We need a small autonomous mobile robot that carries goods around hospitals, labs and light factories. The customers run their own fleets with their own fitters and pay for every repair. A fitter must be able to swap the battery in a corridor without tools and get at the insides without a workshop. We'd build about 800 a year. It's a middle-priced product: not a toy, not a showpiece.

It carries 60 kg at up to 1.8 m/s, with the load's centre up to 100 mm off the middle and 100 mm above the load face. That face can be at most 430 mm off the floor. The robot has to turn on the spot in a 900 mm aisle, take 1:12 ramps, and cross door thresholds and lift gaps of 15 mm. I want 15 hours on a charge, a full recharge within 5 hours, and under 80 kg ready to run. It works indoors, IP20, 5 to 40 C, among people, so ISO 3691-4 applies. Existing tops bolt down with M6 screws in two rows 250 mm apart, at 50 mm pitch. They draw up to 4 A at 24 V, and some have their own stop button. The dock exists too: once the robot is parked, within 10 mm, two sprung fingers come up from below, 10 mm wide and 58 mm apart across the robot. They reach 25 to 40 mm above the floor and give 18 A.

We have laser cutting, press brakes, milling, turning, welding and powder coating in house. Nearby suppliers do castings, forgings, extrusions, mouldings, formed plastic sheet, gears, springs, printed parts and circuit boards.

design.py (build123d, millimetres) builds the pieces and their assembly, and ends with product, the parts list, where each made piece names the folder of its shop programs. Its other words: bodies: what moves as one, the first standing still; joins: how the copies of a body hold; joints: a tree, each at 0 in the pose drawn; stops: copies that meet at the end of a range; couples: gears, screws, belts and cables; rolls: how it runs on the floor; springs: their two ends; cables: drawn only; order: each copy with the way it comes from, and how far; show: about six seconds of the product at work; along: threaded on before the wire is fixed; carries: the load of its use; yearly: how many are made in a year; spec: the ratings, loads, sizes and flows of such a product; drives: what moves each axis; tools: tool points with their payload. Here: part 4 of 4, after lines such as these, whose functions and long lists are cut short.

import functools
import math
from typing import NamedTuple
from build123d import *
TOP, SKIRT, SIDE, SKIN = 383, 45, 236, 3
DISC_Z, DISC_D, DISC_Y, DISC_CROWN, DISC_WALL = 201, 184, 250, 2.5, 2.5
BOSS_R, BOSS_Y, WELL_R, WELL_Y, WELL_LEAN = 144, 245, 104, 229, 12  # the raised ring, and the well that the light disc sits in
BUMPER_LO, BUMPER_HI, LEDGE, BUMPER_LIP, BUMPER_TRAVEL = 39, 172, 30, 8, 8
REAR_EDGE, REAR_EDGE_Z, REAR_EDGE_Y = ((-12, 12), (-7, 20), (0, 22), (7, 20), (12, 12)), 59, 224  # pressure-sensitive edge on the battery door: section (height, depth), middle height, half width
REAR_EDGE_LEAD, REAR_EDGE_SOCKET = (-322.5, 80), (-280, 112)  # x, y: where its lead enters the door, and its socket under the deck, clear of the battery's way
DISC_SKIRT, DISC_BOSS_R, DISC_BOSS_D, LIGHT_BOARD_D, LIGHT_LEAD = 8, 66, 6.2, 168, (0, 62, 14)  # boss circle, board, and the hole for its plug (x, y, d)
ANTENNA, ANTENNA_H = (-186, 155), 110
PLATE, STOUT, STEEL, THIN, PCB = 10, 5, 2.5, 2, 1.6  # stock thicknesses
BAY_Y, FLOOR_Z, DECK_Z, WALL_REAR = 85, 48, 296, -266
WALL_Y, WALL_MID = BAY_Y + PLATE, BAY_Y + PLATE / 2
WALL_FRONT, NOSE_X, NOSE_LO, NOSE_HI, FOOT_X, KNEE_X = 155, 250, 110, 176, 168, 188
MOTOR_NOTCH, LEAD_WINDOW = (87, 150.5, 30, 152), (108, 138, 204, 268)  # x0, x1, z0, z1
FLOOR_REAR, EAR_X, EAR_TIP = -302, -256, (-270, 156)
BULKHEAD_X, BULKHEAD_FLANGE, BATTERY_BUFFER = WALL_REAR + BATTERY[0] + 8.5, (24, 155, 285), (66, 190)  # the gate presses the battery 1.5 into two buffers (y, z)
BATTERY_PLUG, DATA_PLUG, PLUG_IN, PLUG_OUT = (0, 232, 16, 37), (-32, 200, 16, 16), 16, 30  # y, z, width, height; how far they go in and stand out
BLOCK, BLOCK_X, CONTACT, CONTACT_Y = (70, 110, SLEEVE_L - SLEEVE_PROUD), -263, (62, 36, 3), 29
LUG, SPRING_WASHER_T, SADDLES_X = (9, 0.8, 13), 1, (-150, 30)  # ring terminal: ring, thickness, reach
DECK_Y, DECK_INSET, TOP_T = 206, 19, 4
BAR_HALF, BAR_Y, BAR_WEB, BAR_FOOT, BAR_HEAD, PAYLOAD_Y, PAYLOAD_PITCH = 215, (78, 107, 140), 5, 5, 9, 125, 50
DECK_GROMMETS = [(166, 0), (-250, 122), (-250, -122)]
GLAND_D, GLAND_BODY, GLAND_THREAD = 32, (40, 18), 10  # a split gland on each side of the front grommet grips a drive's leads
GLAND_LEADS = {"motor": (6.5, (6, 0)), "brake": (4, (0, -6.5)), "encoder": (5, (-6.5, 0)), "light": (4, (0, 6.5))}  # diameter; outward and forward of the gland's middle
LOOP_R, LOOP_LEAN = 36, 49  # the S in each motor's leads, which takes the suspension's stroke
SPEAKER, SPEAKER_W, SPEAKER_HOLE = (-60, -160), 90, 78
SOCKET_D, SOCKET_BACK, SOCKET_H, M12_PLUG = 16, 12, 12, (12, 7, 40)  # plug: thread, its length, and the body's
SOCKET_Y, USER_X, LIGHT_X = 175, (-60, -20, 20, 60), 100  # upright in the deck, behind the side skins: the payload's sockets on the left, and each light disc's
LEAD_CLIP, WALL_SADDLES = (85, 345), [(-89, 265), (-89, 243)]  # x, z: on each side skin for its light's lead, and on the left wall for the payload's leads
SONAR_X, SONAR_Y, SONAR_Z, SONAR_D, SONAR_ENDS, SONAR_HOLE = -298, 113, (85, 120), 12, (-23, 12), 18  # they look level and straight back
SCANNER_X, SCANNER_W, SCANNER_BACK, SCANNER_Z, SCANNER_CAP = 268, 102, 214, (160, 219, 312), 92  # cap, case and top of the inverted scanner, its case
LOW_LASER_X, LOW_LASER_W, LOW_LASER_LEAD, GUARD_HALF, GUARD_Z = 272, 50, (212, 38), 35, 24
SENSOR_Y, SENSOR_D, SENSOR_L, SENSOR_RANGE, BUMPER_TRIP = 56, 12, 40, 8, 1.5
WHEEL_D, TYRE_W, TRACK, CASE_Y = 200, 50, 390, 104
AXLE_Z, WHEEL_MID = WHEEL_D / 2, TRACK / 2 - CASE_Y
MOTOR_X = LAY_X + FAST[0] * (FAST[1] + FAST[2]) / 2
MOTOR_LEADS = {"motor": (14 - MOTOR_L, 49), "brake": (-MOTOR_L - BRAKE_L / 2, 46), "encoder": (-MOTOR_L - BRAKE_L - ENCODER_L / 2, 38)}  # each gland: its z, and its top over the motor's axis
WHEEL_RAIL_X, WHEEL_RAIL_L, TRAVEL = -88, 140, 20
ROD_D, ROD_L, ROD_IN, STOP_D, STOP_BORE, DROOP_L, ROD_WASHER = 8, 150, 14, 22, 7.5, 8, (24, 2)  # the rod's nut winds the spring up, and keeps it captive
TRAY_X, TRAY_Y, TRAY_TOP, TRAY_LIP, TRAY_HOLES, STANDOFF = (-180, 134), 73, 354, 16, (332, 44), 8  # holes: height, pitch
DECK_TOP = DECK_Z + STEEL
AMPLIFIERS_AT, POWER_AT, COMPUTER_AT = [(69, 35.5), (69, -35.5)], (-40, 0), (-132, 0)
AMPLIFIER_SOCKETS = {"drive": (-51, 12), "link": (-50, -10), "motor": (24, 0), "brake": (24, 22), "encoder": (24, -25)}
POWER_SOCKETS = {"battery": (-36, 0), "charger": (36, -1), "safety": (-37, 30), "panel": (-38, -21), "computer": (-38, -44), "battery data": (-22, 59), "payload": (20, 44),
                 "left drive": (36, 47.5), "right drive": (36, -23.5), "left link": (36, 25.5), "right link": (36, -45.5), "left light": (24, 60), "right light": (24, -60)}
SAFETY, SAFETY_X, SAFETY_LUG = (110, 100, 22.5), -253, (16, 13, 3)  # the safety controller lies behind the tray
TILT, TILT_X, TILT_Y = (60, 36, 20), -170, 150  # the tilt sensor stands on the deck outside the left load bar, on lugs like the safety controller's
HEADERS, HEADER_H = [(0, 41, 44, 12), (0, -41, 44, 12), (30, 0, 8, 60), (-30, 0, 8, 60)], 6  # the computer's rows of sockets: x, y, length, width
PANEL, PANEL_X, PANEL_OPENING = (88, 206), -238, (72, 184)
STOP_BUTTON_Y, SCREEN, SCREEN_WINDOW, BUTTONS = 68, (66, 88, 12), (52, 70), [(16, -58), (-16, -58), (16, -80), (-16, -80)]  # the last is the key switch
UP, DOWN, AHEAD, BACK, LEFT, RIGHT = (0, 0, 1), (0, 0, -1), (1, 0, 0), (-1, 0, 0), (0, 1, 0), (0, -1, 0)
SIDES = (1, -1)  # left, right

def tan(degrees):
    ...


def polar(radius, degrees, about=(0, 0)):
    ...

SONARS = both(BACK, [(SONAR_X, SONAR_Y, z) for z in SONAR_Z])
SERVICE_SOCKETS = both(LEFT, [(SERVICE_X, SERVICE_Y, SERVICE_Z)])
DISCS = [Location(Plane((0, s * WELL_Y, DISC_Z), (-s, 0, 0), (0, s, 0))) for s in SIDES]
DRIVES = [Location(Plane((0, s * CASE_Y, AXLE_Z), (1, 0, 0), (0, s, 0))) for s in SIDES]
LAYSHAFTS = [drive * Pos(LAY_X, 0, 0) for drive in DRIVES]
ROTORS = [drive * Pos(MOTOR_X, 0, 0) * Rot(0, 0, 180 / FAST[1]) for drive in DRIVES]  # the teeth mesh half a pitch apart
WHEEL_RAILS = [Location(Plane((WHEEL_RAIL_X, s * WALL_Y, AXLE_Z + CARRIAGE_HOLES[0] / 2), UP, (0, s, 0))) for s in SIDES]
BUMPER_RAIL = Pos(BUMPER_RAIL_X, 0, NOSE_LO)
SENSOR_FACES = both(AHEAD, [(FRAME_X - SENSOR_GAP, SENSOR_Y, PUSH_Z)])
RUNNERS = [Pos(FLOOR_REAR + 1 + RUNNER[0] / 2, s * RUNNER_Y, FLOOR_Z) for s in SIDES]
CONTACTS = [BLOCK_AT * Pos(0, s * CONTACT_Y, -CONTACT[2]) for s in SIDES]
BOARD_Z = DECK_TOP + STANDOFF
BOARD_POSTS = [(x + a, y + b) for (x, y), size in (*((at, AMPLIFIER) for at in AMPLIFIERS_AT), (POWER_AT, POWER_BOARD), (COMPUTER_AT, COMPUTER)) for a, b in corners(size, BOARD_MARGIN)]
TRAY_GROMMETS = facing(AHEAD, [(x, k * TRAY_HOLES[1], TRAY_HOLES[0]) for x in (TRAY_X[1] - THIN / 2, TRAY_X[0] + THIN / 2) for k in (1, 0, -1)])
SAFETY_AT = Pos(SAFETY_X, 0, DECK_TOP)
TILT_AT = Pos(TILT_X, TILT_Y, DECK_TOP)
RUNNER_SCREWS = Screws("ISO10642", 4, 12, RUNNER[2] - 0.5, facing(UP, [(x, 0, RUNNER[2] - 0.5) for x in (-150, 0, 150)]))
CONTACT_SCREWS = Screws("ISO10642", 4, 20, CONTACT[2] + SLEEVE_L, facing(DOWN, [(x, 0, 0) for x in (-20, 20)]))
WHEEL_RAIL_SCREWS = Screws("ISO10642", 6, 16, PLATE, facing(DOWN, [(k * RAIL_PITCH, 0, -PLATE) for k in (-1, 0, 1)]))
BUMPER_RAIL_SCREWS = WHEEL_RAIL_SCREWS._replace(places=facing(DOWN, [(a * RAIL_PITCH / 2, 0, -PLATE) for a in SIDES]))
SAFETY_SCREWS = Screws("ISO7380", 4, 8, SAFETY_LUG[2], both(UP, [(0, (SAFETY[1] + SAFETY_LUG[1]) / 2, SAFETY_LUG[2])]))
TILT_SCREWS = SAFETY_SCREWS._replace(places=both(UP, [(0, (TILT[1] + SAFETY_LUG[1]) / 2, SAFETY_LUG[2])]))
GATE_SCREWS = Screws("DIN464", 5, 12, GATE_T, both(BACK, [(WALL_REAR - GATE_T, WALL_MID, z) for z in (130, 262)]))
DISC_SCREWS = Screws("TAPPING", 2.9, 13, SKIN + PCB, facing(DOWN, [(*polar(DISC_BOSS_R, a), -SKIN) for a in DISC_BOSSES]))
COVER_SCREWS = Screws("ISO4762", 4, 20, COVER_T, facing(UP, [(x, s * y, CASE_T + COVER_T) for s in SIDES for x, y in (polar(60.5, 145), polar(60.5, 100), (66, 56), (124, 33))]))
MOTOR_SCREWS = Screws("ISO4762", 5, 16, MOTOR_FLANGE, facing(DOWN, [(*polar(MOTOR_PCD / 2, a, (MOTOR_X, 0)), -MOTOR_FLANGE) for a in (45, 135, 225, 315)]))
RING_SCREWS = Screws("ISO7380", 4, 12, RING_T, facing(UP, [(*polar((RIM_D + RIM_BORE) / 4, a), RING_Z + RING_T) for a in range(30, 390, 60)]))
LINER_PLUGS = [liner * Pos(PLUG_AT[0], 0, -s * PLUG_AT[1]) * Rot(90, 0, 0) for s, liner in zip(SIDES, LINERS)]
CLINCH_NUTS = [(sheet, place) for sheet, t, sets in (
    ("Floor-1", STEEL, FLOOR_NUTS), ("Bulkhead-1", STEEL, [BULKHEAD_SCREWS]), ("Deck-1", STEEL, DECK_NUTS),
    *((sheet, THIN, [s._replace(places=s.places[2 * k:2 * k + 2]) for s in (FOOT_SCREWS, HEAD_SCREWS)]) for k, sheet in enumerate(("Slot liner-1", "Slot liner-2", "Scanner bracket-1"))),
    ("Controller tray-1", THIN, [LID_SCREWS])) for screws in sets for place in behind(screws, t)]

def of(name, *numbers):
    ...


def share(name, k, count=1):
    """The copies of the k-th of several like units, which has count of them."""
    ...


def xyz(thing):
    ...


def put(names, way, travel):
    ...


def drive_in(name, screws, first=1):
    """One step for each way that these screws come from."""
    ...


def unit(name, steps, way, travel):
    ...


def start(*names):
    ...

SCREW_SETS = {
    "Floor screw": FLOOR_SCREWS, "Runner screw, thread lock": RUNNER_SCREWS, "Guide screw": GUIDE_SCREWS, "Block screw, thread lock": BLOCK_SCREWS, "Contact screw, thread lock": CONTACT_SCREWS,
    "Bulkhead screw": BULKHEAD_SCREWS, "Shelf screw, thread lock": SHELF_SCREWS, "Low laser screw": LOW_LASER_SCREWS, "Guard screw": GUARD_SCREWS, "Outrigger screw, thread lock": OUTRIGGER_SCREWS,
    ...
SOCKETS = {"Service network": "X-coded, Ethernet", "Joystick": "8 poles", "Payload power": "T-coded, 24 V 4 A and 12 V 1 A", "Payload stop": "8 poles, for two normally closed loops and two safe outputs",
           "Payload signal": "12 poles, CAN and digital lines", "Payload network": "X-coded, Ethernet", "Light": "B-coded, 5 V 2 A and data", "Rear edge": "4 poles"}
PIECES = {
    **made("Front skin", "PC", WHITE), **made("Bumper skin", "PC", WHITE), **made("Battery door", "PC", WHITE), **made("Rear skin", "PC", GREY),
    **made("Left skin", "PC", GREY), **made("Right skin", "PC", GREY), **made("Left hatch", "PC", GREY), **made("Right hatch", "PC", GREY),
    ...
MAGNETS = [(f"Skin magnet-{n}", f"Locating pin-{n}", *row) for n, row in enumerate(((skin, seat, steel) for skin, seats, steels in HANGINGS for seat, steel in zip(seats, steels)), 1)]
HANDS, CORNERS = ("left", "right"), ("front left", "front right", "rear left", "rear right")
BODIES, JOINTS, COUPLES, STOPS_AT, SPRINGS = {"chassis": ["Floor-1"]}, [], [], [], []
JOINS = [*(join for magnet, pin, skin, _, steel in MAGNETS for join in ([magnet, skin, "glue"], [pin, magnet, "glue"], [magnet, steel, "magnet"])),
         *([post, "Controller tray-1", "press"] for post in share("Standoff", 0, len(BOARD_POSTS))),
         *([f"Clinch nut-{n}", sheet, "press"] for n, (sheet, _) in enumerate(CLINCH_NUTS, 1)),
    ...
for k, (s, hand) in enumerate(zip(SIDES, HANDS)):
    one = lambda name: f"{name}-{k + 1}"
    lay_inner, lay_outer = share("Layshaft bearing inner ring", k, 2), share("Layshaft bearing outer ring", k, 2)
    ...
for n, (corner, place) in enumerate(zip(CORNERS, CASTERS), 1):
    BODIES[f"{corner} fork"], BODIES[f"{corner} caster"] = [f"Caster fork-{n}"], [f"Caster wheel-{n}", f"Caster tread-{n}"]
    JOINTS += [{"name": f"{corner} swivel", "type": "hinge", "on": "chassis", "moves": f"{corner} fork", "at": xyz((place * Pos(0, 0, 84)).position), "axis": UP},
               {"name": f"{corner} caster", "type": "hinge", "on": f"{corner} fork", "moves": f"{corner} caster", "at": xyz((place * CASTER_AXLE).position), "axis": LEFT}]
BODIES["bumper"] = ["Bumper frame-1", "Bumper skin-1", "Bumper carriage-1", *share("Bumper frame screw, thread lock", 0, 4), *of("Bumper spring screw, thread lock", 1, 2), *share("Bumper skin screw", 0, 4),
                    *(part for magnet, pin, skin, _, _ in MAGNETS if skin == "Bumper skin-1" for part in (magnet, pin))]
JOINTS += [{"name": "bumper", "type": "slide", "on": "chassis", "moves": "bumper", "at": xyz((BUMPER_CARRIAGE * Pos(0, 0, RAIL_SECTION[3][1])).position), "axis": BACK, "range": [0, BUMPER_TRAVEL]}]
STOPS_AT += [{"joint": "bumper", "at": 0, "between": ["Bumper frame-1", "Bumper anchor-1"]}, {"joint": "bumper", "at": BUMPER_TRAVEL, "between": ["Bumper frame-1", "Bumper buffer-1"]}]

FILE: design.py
def drive_steps(k):
    """One drive with its spring, built on the bench and screwed to its block; then its wheel. Each bearing is pressed on by its inner ring, and slides into its seat."""
    one, hand, frame = lambda name: f"{name}-{k + 1}", HANDS[k], [DRIVES[k]]
    out, inward = Vector(0, SIDES[k], 0), Vector(0, -SIDES[k], 0)
    bearing = lambda name, n: [f"{name} bearing {ring} ring-{n}" for ring in ("outer", "inner")]
    key_way = lambda place: Plane(place).x_dir
    layshaft = [start(one("Layshaft")), put(one("Lay gear key"), key_way(LAYSHAFTS[k]), 10), put(one("Lay gear"), inward, 30),
                put(bearing("Layshaft", 2 * k + 1), inward, 12), put(bearing("Layshaft", 2 * k + 2), out, 12)]
    gears = [start(one("Axle")), put(one("Axle gear key"), AHEAD, 10), put(one("Axle gear"), inward, 45), put(bearing("Inner axle", k + 1), inward, 12), put(bearing("Outer axle", k + 1), out, 50),
             *unit(f"{hand} layshaft", layshaft, AHEAD, 60)]
    drive = [start(one("Gear case")), put(share("Cover dowel", k, 2), out, 12), *unit(f"{hand} gears", gears, out, 45),
             *unit(f"{hand} cover", [start(one("Gear cover")), put(one("Shaft seal"), out, 10)], out, 55), *drive_in("Cover screw, thread lock", COVER_SCREWS.at(frame), 8 * k + 1), put(one("Seal track"), out, 40),
             *unit(f"{hand} motor", [start(*map(one, ("Motor stator", "Motor rotor", "Brake coil", "Brake disc", "Encoder head", "Encoder disc"))),
                                     put(one("Pinion key"), key_way(ROTORS[k]), 10), put(one("Motor pinion"), out, 30)], inward, 35),
             *drive_in("Motor screw, thread lock", MOTOR_SCREWS.at(frame), 4 * k + 1), put(one("Wheel key"), AHEAD, 10),
             *(put(one(name), UP, ROD_L) for name in ("Spring rod, thread lock", "Bump stop", "Wheel spring", "Spring seat", "Spring perch", "Droop stop", "Rod washer", "Rod nut"))]
    wheel = [start(one("Wheel rim")), put(one("Tyre"), out, 50), put(one("Rim ring"), out, 10), *drive_in("Rim screw, thread lock", RING_SCREWS.at(frame), 6 * k + 1)]
    return [*unit(f"{hand} drive", drive, out, 150), put(share("Tail screw, thread lock", k, 4), out, 22), put(share("Perch screw, thread lock", k, 2), out, 14),
            *unit(f"{hand} wheel", wheel, out, 30), put(one("Hub washer"), out, 30), put(one("Hub screw, thread lock"), out, 45)]


def skin_steps(skin, way, travel, more=()):
    return unit(skin[:-2].lower(), [start(skin), *(put(part, -seat.z_dir, 10) for magnet, pin, owner, seat, _ in MAGNETS if owner == skin for part in (magnet, pin)), *more], way, travel)


def clinch(sheet):
    return [put(f"Clinch nut-{n}", Plane(place).z_dir, 5) for n, (owner, place) in enumerate(CLINCH_NUTS, 1) if owner == sheet]


def with_nuts(sheet, way, travel):
    return unit(sheet.lower(), [start(sheet), *clinch(sheet)], way, travel)


def sided(name, travel):
    return [put(f"{name}-1", LEFT, travel), put(f"{name}-2", RIGHT, travel)]


def screw_in(*names):
    return [step for name in names for step in drive_in(name, SCREW_SETS[name])]


ORDER = [
    start("Floor-1"), *clinch("Floor-1"), put(of("Battery runner", 1, 2), UP, 20), *drive_in("Runner screw, thread lock", RUNNER_SCREWS.at(RUNNERS)),
    *unit("charging contacts", [start("Contact block-1"), put(share("Contact sleeve", 0, 4), DOWN, 12), put(of("Charge contact", 1, 2), DOWN, 10), put(share("Contact screw, thread lock", 0, 4), DOWN, 22),
                                put([*of("Ring terminal", 1, 2), *of("Contact washer", 1, 2)], UP, 10), put(share("Contact spring washer", 0, 4), UP, 10), put(share("Contact nut", 0, 4), UP, 10)], DOWN, 20),
    put(of("Block screw, thread lock", 1, 2), DOWN, 18), put(of("Cable saddle", 1, 2), UP, 10),
    *(step for k, way in enumerate((LEFT, RIGHT)) for step in unit(f"{HANDS[k]} wall", [
        start(f"Wall-{k + 1}"), put([f"Wheel rail-{k + 1}", f"Wheel carriage-{k + 1}"], way, 20), *drive_in("Wheel rail screw, thread lock", WHEEL_RAIL_SCREWS.at([WHEEL_RAILS[k]]), 3 * k + 1)], UP, 30)),
    *screw_in("Floor screw"), put(of("Battery guide", 1, 2), UP, 20), *screw_in("Guide screw"),
    *unit("bulkhead", [start("Bulkhead-1"), *clinch("Bulkhead-1"), put(of("Rubber buffer", 1, 2), BACK, 14), put(of("Lock nut", 1, 2), AHEAD, 14)], UP, 250), *screw_in("Bulkhead screw"),
    put("Caster shelf-1", DOWN, 30), *screw_in("Shelf screw, thread lock"), put(["Bumper rail-1", "Bumper carriage-1"], UP, 20), *drive_in("Bumper rail screw, thread lock", BUMPER_RAIL_SCREWS.at([BUMPER_RAIL])),
    put(of("Slot post", 1, 2), UP, 20), *screw_in("Post screw, thread lock"), put("Low laser-1", DOWN, 20), *screw_in("Low laser screw"), put("Laser guard-1", DOWN, 70), *screw_in("Guard screw"),
    *sided("Outrigger", 20), *screw_in("Outrigger screw, thread lock"), put(of("Cable saddle", 3, 4), LEFT, 10),
    *(put([f"Caster {part}-{n}" for part in ("stem", "fork", "wheel", "tread")], DOWN, 30) for n in range(1, 5)), put(share("Caster nut", 0, 4), UP, 24),
    put(share("Sonar", 0, 4), BACK, 30), put(share("Sonar nut", 0, 4), BACK, 16), put(share("Sonar nut", 1, 4), AHEAD, 24),
    *drive_steps(0), *drive_steps(1), put("Left wheel guard-1", LEFT, 140), put("Right wheel guard-1", RIGHT, 140), *screw_in("Wheel guard screw"),
    *(step for k in (1, 2) for step in unit(f"{HANDS[k - 1]} anchor", [start(f"Bumper anchor-{k}"), put(f"Bumper sensor-{k}", AHEAD, 28), put(f"Sensor nut-{k}", AHEAD, 20)], UP, 70)),
    *screw_in("Anchor screw"), put(of("Bumper buffer", 1, 2), UP, 70), put("Bumper frame-1", UP, 130), *screw_in("Bumper frame screw, thread lock"), put(of("Bumper spring", 1, 2), UP, 40), *screw_in("Bumper spring screw, thread lock"),
    *unit("laser slot", [start("Slot floor-1"), *with_nuts("Scanner bracket-1", UP, 20), put(["Safety scanner-1", "Scanner window-1", *share("Window screw head", 0, 4)], UP, 140), *screw_in("Scanner screw"),
                         *with_nuts("Slot liner-1", UP, 20), *with_nuts("Slot liner-2", UP, 20), *screw_in("Liner foot screw"),
                         *(put(f"{name}-{n}", Plane(p).z_dir * way, 12) for name, way in (("Liner plug", 1), ("Plug nut", -1)) for n, p in enumerate(LINER_PLUGS, 1))], UP, 140),
    *screw_in("Slot floor screw"),
    *unit("deck", [start("Deck-1"), *clinch("Deck-1"), put(share("Deck grommet", 0, len(DECK_GROMMETS)), UP, 8), put("Speaker-1", UP, 10), *screw_in("Speaker screw"),
                   put("Service network socket-1", LEFT, 14), put("Joystick socket-1", RIGHT, 14), put("Socket nut-1", RIGHT, 14), put("Socket nut-2", LEFT, 14),
                   put([*(f"{name} socket-1" for name in SOCKETS if "Payload" in name), *of("Light socket", 1, 2)], UP, 14), put(of("Socket nut", *range(3, 9)), DOWN, 14),
                   put(of("Cable gland", 1, 2), DOWN, 12), put(of("Gland nut", 1, 2), UP, 12), put("Bridging plug-1", UP, 10),
                   put("Rear edge socket-1", DOWN, 14), put("Socket nut-9", UP, 14)], UP, 80),
    put("Safety controller-1", UP, 30), *drive_in("Safety controller screw", SAFETY_SCREWS.at([SAFETY_AT])),
    put("Tilt sensor-1", UP, 30), *drive_in("Tilt sensor screw", TILT_SCREWS.at([TILT_AT])),
    *screw_in("Deck screw", "Liner head screw"), put(of("Load bar", 1, 2), UP, 20), *screw_in("Load bar screw"),
    *unit("controller", [start("Controller tray-1"), put(share("Standoff", 0, len(BOARD_POSTS)), DOWN, 10), *clinch("Controller tray-1"),
                         put(share("Tray grommet", 0, len(TRAY_GROMMETS)), AHEAD, 8)], UP, 85),
    *screw_in("Tray screw"), put([*of("Amplifier board", 1, 2), "Power board-1", "Computer-1"], UP, 60), *screw_in("Board screw"),
    put("Controller lid-1", UP, 85), *screw_in("Lid screw"),
    *unit("top plate", [start("Top plate-1"), put(of("Antenna", 1, 2), UP, 14), put(of("Antenna nut", 1, 2), DOWN, 10)], UP, 30), *screw_in("Top screw"), put("Port cover-1", UP, 10), *screw_in("Port cover screw"),
    *unit("operator panel", [start("Panel plate-1"), put("Screen-1", DOWN, 10), *screw_in("Screen screw"), put(["Stop button-1", *of("Panel button", 1, 2, 3), "Key switch-1"], UP, 34),
                             put(["Stop button nut-1", *share("Button nut", 0, 4)], DOWN, 32)], UP, 36), *screw_in("Panel screw"),
    put("Battery-1", BACK, 400), put("Battery gate-1", BACK, 60), *drive_in("Gate thumb screw", GATE_SCREWS), put(["Battery plug-1", "Battery data plug-1"], BACK, 20),
    *skin_steps("Front skin-1", AHEAD, 180), *skin_steps("Bumper skin-1", AHEAD, 180), *screw_in("Bumper skin screw"), *skin_steps("Rear skin-1", BACK, 160), put("Rear edge plug-1", DOWN, 20),
    *skin_steps("Battery door-1", BACK, 150, [put("Rear edge-1", BACK, 30)]),
    *({"put": [f"Light plug-{n}"], "path": [[0, 0, 10], [0, 90 * s, 0]]} for n, s in enumerate(SIDES, 1)),
    *(step for k, way in enumerate((LEFT, RIGHT)) for step in skin_steps(f"{HANDS[k].title()} skin-1", way, 40, [put(f"Lead clip-{k + 1}", -Vector(way), 10),
        put(f"Light board-{k + 1}", way, 20), put(f"Light disc-{k + 1}", way, 20), *drive_in("Disc screw", DISC_SCREWS.at([DISCS[k]]), 3 * k + 1)])),
    *skin_steps("Left hatch-1", LEFT, 30), *skin_steps("Right hatch-1", RIGHT, 30)]


def lead(d, *corners, finish="black rubber", loose=()):
    """A cable along straight runs, bent to 3.3 diameters at each corner; loose: the points of a free loop before the first."""
    corners = [Vector(c) for c in corners]
    ways = [(b - a).normalized() for a, b in zip(corners, corners[1:])]
    points = [(corners[0], ways[0])]
    for corner, a, b in zip(corners[1:], ways, ways[1:]):
        back = max(3.3 * d * tan(a.get_angle(b) / 2), 2)
        points += [(corner - a * back, a), (corner + b * back, b)]
    points.append((corners[-1], ways[-1]))
    apart = points[:1] + [now for now, after in zip(points[1:], points[2:]) if (after[0] - now[0]).dot(now[1]) > 1.5] + points[-1:]
    return {"d": d, "finish": finish, "through": [*loose, *(["chassis", xyz(p), xyz(way)] for p, way in apart)]}


def loop(body, foot, head):
    """An S of slack from a gland on a drive up to the deck's gland; it leans back first."""
    x, z = polar(LOOP_R, LOOP_LEAN, (foot[0] - LOOP_R, foot[2]))
    cos, sin = polar(1, LOOP_LEAN)
    return [[body, xyz(foot), UP], [body, xyz((x, foot[1], z)), xyz((-sin, 0, cos))], ["chassis", xyz((head[0] - LOOP_R, head[1], head[2] - LOOP_R)), AHEAD]]


def socket(board_at, place, across=0, above=0):
    return (board_at[0] + place[0], board_at[1] + place[1] + across, BOARD_Z + PCB + above)


def power(name, across=0):
    return socket(POWER_AT, POWER_SOCKETS[name], across)


def computer(*place):
    return socket(COMPUTER_AT, place, above=HEADER_H)


def enter(way, lane, slot, end):
    """Through the tray's front (1) or rear (-1) wall and down onto a socket; slot: sideways and up in the grommet."""
    x, y, z = TRAY_X[way > 0] - way * 5, lane * TRAY_HOLES[1] + slot[0], TRAY_HOLES[0] + slot[1]
    return [(x, y, z)] * (abs(y - end[1]) > 0.01) + [(*end[:2], z), end]


def rise(lane, slot, end, start_z):
    """Up through the deck's front grommet or gland in that lane, and on into the controller."""
    x, y = DECK_GROMMETS[0][0] + slot[1], lane * TRAY_HOLES[1] + slot[0]
    return [(x, y, start_z), (x, y, TRAY_HOLES[0] + slot[1]), *enter(1, lane, slot, end)]


def from_behind(side, slot, end, *spots):
    """Level with a rear grommet of the tray, from these spots."""
    z = TRAY_HOLES[0] + slot[1]
    return [*((x, y, z) for x, y in spots), (TRAY_X[0] - 22 - side * slot[0], side * TRAY_HOLES[1] + slot[0], z), *enter(-1, side, slot, end)]


def rear_grommet(side, shift):
    return (DECK_GROMMETS[1][0] + shift[0], side * (DECK_GROMMETS[1][1] + shift[1]))


def up_the_side(side, shift, start_z, lane, slot, end):
    """Outside a wall, through a rear corner of the deck."""
    spot = rear_grommet(side, shift)
    return [(*spot, start_z), *from_behind(lane, slot, end, spot)]


def from_payload(n, shift):
    """From under a payload socket to the left wall, back through its saddle, and out under the rear grommet."""
    x, (saddle_x, saddle_z) = USER_X[n], WALL_SADDLES[n < 2]
    y, z, rear = WALL_Y + 2.6, saddle_z + 2.8 * (1 if n % 2 else -1), rear_grommet(1, shift)
    return [(x, SOCKET_Y, DECK_TOP - SOCKET_BACK), (x, SOCKET_Y, WALL_SADDLES[0][1]), (x, y, z), (saddle_x - 40, y, z), (rear[0] + 50, rear[1], z), (*rear, z)]


def round_the_bar(side, x):
    """From a side bay, round the rear end of its load bar."""
    return [(-BAR_HALF - x, side * (BAR_Y[2] - 10)), (-BAR_HALF - x, side * BAR_Y[0])]


def to_safety(side, x):
    """Into the terminals on one side of the safety controller."""
    return [(SAFETY_X + x, side * y, DECK_TOP + 14) for y in (WALL_MID, SAFETY[1] / 2)]


def jumper(d, a, b, **words):
    return lead(d, a, (*a[:2], BOARD_Z + 28), (*b[:2], BOARD_Z + 28), b, **words)

# Rails
#   Battery, 22 to 30 V, 27 A with every load at its rating: two 6 mm2 cores to the power board, through its 30 A fuse. The on and off buttons switch its output through its data lead.
#   Motor rail: from that fuse, two 2.5 mm2 cores, 11 A steady and 22 A peak, to each amplifier. No contact opens it, so the battery takes what the motors give back.
#   24 V, 3.5 A through a 5 A fuse: safety controller, scanner, tilt sensor, the amplifiers' logic, the safe rail, and the 12 V and 5 V converters.
#   Safe rail, 24 V 0.8 A: through the force-guided relays K1 and K2 in series. It alone feeds both amplifiers' gate drivers, and both brakes in travel.
#   Coils of K1 and K2, 18 V 20 mA: each from an output of the safety controller, through a regulator of its own.
#   Payload, 24 V 4 A: from the motor rail through K1 and K2, then an electronic fuse of 5.5 A that resets itself. Its 12 V 1 A converter hangs on this, so that a stop cuts both outlets.
#   12 V, 3 A: the computer, 2.2 A with what it feeds: 5 V to the screen and the low laser, 12 V to the sonars, and 9 W to the speaker. 5 V, 2 A: the light discs.
#   Charger, 18 A: from the two contacts through an ideal diode, so that they are dead off the dock, and the dock wakes a flat robot. The computer reads their voltage.
# Loads and inputs
#   Each motor: the three-phase bridge of its amplifier, 3 x 1.5 mm2. Each brake, 24 V 0.3 A: that amplifier's switch, from the safe rail.
#   Each encoder with its Hall sensors: that amplifier, 5 V, which passes both tracks on to the safety controller. Amplifiers, battery and safety controller talk to the computer by CAN.
#   Safety controller: takes both contacts of the stop button, the payload's stop loops (or the bridging plug), the scanner's two outputs, the two bumper sensors, and two lines each from the rear edge and the tilt sensor. It picks the scanner's field
#   by the wheels' speed, and lets the robot creep backward out of a field.
#   It holds bends to 0.6 m/s2, reversing to 0.1 m/s, and turns on a slope to a creep. At a stop it drops GO and its two outputs to the payload, the amplifiers brake, and K1 and K2 open at standstill,
#   after 1 s, or at once if the wheels don't slow. That ends SAFE and PERMIT, two wires to each amplifier, either of which stops its bridge and closes its brake, whatever its program does.
#   The safety controller reads both wires back, checks both relays' break contacts, and waits for the on button, before it closes the relays again.
#   Brake button: both contacts go to the safety controller alone. On a fresh press at standstill, with K1 and K2 open, two of its outputs (RELEASE and FREE) together free the brakes,
#   so that the robot can be pushed clear; they drop above 0.5 m/s. A button that stays down keeps the robot from starting, and frees nothing at the next stop.
#   Each light disc: 24 colour LEDs on a data line of its own from the computer, which dims them to 1 A a disc; board and plugs bear the full 2 A.
#   Sonars, key switch, screen, speaker, antennas, both lasers' data, and the network, joystick and signal sockets: the computer's sockets.
RED, POLES, ON_FLOOR, LUG_X = "red rubber", 3.6, FLOOR_Z + 2.6, CONTACT_SCREWS.at(CONTACTS).places[1].position.X + LUG[2]
PLUG_X, RISER_X, UNDER_DECK, OVER_FRAME, GLAND_Z = WALL_REAR - 22, BULKHEAD_X + 13, DECK_Z - 26, NOSE_HI - 16, DECK_Z - GLAND_BODY[1]
from_plug = lambda plug, up: [(PLUG_X, y, plug[1] + up) for y in (plug[0] - plug[2] / 2, -WALL_Y - 20)]
CABLES = [
    *(lead(6, *from_plug(BATTERY_PLUG, 8 * s), *up_the_side(-1, (-s * POLES, -3), UNDER_DECK, 0, (s * POLES, 0), power("battery", s * POLES)), finish=colour) for s, colour in zip(SIDES, (RED, "black rubber"))),
    lead(3, *from_plug(DATA_PLUG, 0), *up_the_side(-1, (7, 3), UNDER_DECK - 40, 0, (0, -6), power("battery data"))),
    *(lead(5, (LUG_X, s * CONTACT_Y, ON_FLOOR - 1.5), (LUG_X + 6, s * CONTACT_Y, ON_FLOOR + 0.4), (LUG_X + 45, s * 2.8, ON_FLOOR), (RISER_X, s * 2.8, ON_FLOOR), (RISER_X, s * 2.8, LEAD_WINDOW[2]),
           *rise(0, (s * POLES, -4), power("charger", s * POLES), LEAD_WINDOW[2]), finish=colour) for s, colour in zip(SIDES, (RED, "black rubber"))),
    lead(4, (PANEL_X, STOP_BUTTON_Y, TOP + THIN - 30), (PANEL_X, STOP_BUTTON_Y, DECK_TOP + 14), to_safety(1, PANEL_X - SAFETY_X)[1], finish="yellow rubber"),
    lead(5.4, (SAFETY_X, 0, DECK_TOP + SAFETY[2]), *from_behind(0, (0, 7.5), power("safety"), (SAFETY_X, 0)), finish="yellow rubber"),
    lead(5, *from_payload(1, (0, -6)), *((*spot[:2], DECK_TOP + 19) for spot in (rear_grommet(1, (0, -6)), to_safety(1, 3)[1])), finish="yellow rubber"),
    *(lead(5, *from_payload(n, shift), *from_behind(1, slot, end, rear_grommet(1, shift)))
      for n, shift, slot, end in ((0, (-6, -3), (-3, 6), power("payload")), (2, (0, 0), (-1.5, -0.5), computer(4, 41)), (3, (6, -3), (-7.5, 0), computer(30, 22)))),
    lead(4, (PANEL_X, 0, TOP - SCREEN[2]), *from_behind(-1, (6, 3), computer(18, -38), (PANEL_X, 0))),
    *(lead(2.5, (PANEL_X + x, y, TOP + THIN - deep), *from_behind(-1, (2 - 3 * n, 7 - n), end, (PANEL_X + x, y)))
      for n, deep, end in ((0, 24, power("panel", 3)), (1, 24, power("panel", -3)), (3, 28, computer(4, -44))) for x, y in [BUTTONS[n]]),
    lead(3, *((PANEL_X + BUTTONS[2][0], BUTTONS[2][1], z) for z in (TOP + THIN - 24, DECK_TOP + 14)), to_safety(-1, PANEL_X + BUTTONS[2][0] - SAFETY_X)[1], finish="yellow rubber"),
    lead(3, *from_behind(-1, (4, -5), computer(-4, -40), (SPEAKER[0] - 30, SPEAKER[1]), (-BAR_HALF - 18, SPEAKER[1]), (-BAR_HALF - 18, -BAR_Y[0]))),
    lead(5, (SCANNER_BACK + 22, -8, SCANNER_Z[2]), (SCANNER_BACK + 22, -8, TRAY_HOLES[0]), (TRAY_X[1] + 50, -WALL_MID - 6, DECK_TOP + 20), (TRAY_X[0] - 40, -WALL_MID - 6, DECK_TOP + 20), *to_safety(-1, -40), finish="yellow rubber"),
    lead(5, (SCANNER_BACK + 22, 4, SCANNER_Z[2]), (SCANNER_BACK + 22, 4, TRAY_HOLES[0] + 7), *enter(1, 0, (4, 7), computer(30, 4))),
    lead(4, (LOW_LASER_X - LOW_LASER_W / 2, 12, 82), (*LOW_LASER_LEAD, 82), (*LOW_LASER_LEAD, OVER_FRAME), *rise(0, (-4, 7), computer(30, -4), OVER_FRAME)),
    lead(3, (*REAR_EDGE_LEAD, REAR_EDGE_Z), *((FLOOR_REAR - 3, REAR_EDGE_LEAD[1], z) for z in (REAR_EDGE_Z, 215)), *((*REAR_EDGE_SOCKET, z) for z in (215, DECK_Z - SOCKET_H - M12_PLUG[2]))),
    lead(3, *((*REAR_EDGE_SOCKET, z) for z in (DECK_Z + SOCKET_BACK, DECK_TOP + 35)), *((SAFETY_X - 37, 42, DECK_TOP + z) for z in (35, SAFETY[2])), finish="yellow rubber"),
    lead(3, *((x, y, DECK_TOP + 6) for x, y in ((TILT_X - TILT[0] / 2, TILT_Y), (-BAR_HALF - 10, TILT_Y), (-BAR_HALF - 10, SAFETY[1] / 2))), finish="yellow rubber"),
    jumper(4, power("computer"), computer(30, -22))]
for k, (s, hand) in enumerate(zip(SIDES, HANDS)):
    amplifier = lambda name, across=0: socket(AMPLIFIERS_AT[k], AMPLIFIER_SOCKETS[name], across)
    through_gland = lambda name, end, z: rise(s, (s * GLAND_LEADS[name][1][0], GLAND_LEADS[name][1][1]), end, z)
    for (name, (z, top)), colour in zip(MOTOR_LEADS.items(), ("orange rubber", "black rubber", "green rubber")):
        fixed = through_gland(name, amplifier(name), GLAND_Z)
        CABLES += [lead(GLAND_LEADS[name][0], *fixed, finish=colour, loose=loop(f"{hand} drive", (MOTOR_X, s * (CASE_Y + z), AXLE_Z + top), fixed[0]))]
    CABLES += [*(jumper(3.4, power(f"{hand} drive", pole), amplifier("drive", pole), finish=colour) for pole, colour in ((2.5, RED), (-2.5, "black rubber"))),
               jumper(3.4, power(f"{hand} link"), amplifier("link"))]
    window_x, window_z, plug_z = sum(LEAD_WINDOW[:2]) / 2, LEAD_WINDOW[3] - 13, DISC_Z + LIGHT_LEAD[1]
    sensor, service, grommet_x = (SENSOR_FACES[k] * Pos(0, 0, -SENSOR_L)).position, (SERVICE_SOCKETS[k] * Pos(0, 0, -SOCKET_BACK)).position, DECK_GROMMETS[0][0]
    (clip_x, clip_z), clip_y, gap_y, plug_top = LEAD_CLIP, s * (SIDE - SKIN - 2.1), s * (DECK_Y + 7), DECK_TOP + SOCKET_H + M12_PLUG[2]
    # The light's lead runs taut up to its clip; the loop that lets the skin come off lies over the deck
    CABLES += [lead(4, (0, s * WELL_Y, plug_z), (0, gap_y, plug_z), (clip_x - 40, gap_y, DECK_TOP + 10), (clip_x - 22, clip_y, clip_z), (clip_x + 25, clip_y, clip_z),
                    (LIGHT_X + 75, s * (SOCKET_Y + 15), clip_z), (LIGHT_X + 75, s * (SOCKET_Y - 20), plug_top + 15), (LIGHT_X, s * SOCKET_Y, plug_top + 15), (LIGHT_X, s * SOCKET_Y, plug_top)),
               lead(4, (LIGHT_X, s * SOCKET_Y, DECK_TOP - SOCKET_BACK), (LIGHT_X, s * SOCKET_Y, window_z), (window_x, s * BAR_Y[2], window_z), (window_x, s * (BAY_Y - 11), window_z),
                    (grommet_x + 12, s * (BAY_Y - 11), window_z), *through_gland("light", power(f"{hand} light"), window_z)),
               lead(3, (ANTENNA[0], s * ANTENNA[1], TOP - 12), *from_behind(s, (0, -7), computer(-18, s * 44), (ANTENNA[0], s * ANTENNA[1]), (-BAR_HALF - 10, s * ANTENNA[1]), (-BAR_HALF - 10, s * BAR_Y[0]))),
               lead(4, service, (service.X, s * (BAR_Y[2] - 10), service.Z), *from_behind(s, (s * 5, 4), computer(14, s * 44), (TRAY_X[0] - 10, s * (BAR_Y[2] - 10)), *round_the_bar(s, 22))),
               lead(3, sensor, (sensor.X - 45, sensor.Y, sensor.Z), (sensor.X - 45, sensor.Y, OVER_FRAME), (grommet_x, s * 8, OVER_FRAME), (grommet_x, s * 8, DECK_TOP + 14),
                    *((x, s * y, DECK_TOP + 14) for x, y in ((grommet_x + 24, 22), (grommet_x + 24, 70), (grommet_x - 14, WALL_MID))), *to_safety(s, -25))]
    for n in (0, 1):
        back, bend = ((SONARS[2 * k + n] * Pos(0, 0, SONAR_ENDS[0] - z)).position for z in (0, 19 - 7 * n))
        CABLES += [lead(3, back, bend, (bend.X, bend.Y, DECK_Z - 110), *up_the_side(s, (4 * n - 4, 6), DECK_Z - 40, s, (s * (7 - 3 * n), -3 - 3 * n), computer(-8 - 5 * n, s * (44 - 5 * n))))]

WHEEL_SPEED = round(math.degrees(1800 / AXLE_Z))  # 1.8 m/s
product = {
    "name": "Autonomous mobile transport robot",
    "yearly": 800,
    "pieces": PIECES,
    "bodies": BODIES,
    "joins": JOINS,
    "joints": JOINTS,
    "couples": COUPLES,
    "stops": STOPS_AT,
    "springs": SPRINGS,
    "drives": [{"joint": f"{hand} wheel", "by": [f"Motor stator-{n}", f"Motor rotor-{n}"], "rated": 12, "peak": 24, "speed": WHEEL_SPEED, "brake": True} for n, hand in enumerate(HANDS, 1)],
    "rolls": {"along": AHEAD, "wheels": [*([f"{hand} wheel", f"Tyre-{n}"] for n, hand in enumerate(HANDS, 1)), *([f"{corner} caster", f"Caster tread-{n}"] for n, corner in enumerate(CORNERS, 1))]},
    "tools": [{"on": "Top plate-1", "at": [0, 0, TOP], "payload_kg": 60}],
    "carries": [{"on": ["Top plate-1"], "newtons": 590}],
    "cables": CABLES,
    "order": ORDER,
    "show": [{"light": True, "move": {"roll": 700}, "seconds": 2},
             {"move": {"bumper": BUMPER_TRAVEL}, "seconds": 0.4},
             {"move": {"bumper": 0, **{f"{corner} swivel": 180 for corner in CORNERS}}, "seconds": 0.8},
             {"move": {"roll": 0}, "seconds": 1.6},
             {"move": {"left suspension": TRAVEL / 2, "right suspension": TRAVEL / 2}, "seconds": 0.4},
             {"move": {"left suspension": 0, "right suspension": 0, **{f"{corner} swivel": 0 for corner in CORNERS}}, "seconds": 0.8}],
    "spec": {"size": [710, 500, None], "grams": 62000, "volts": 25.6, "watts": 120, "run_hours": 15, "ip": 20, "celsius": [5, 40]},
}
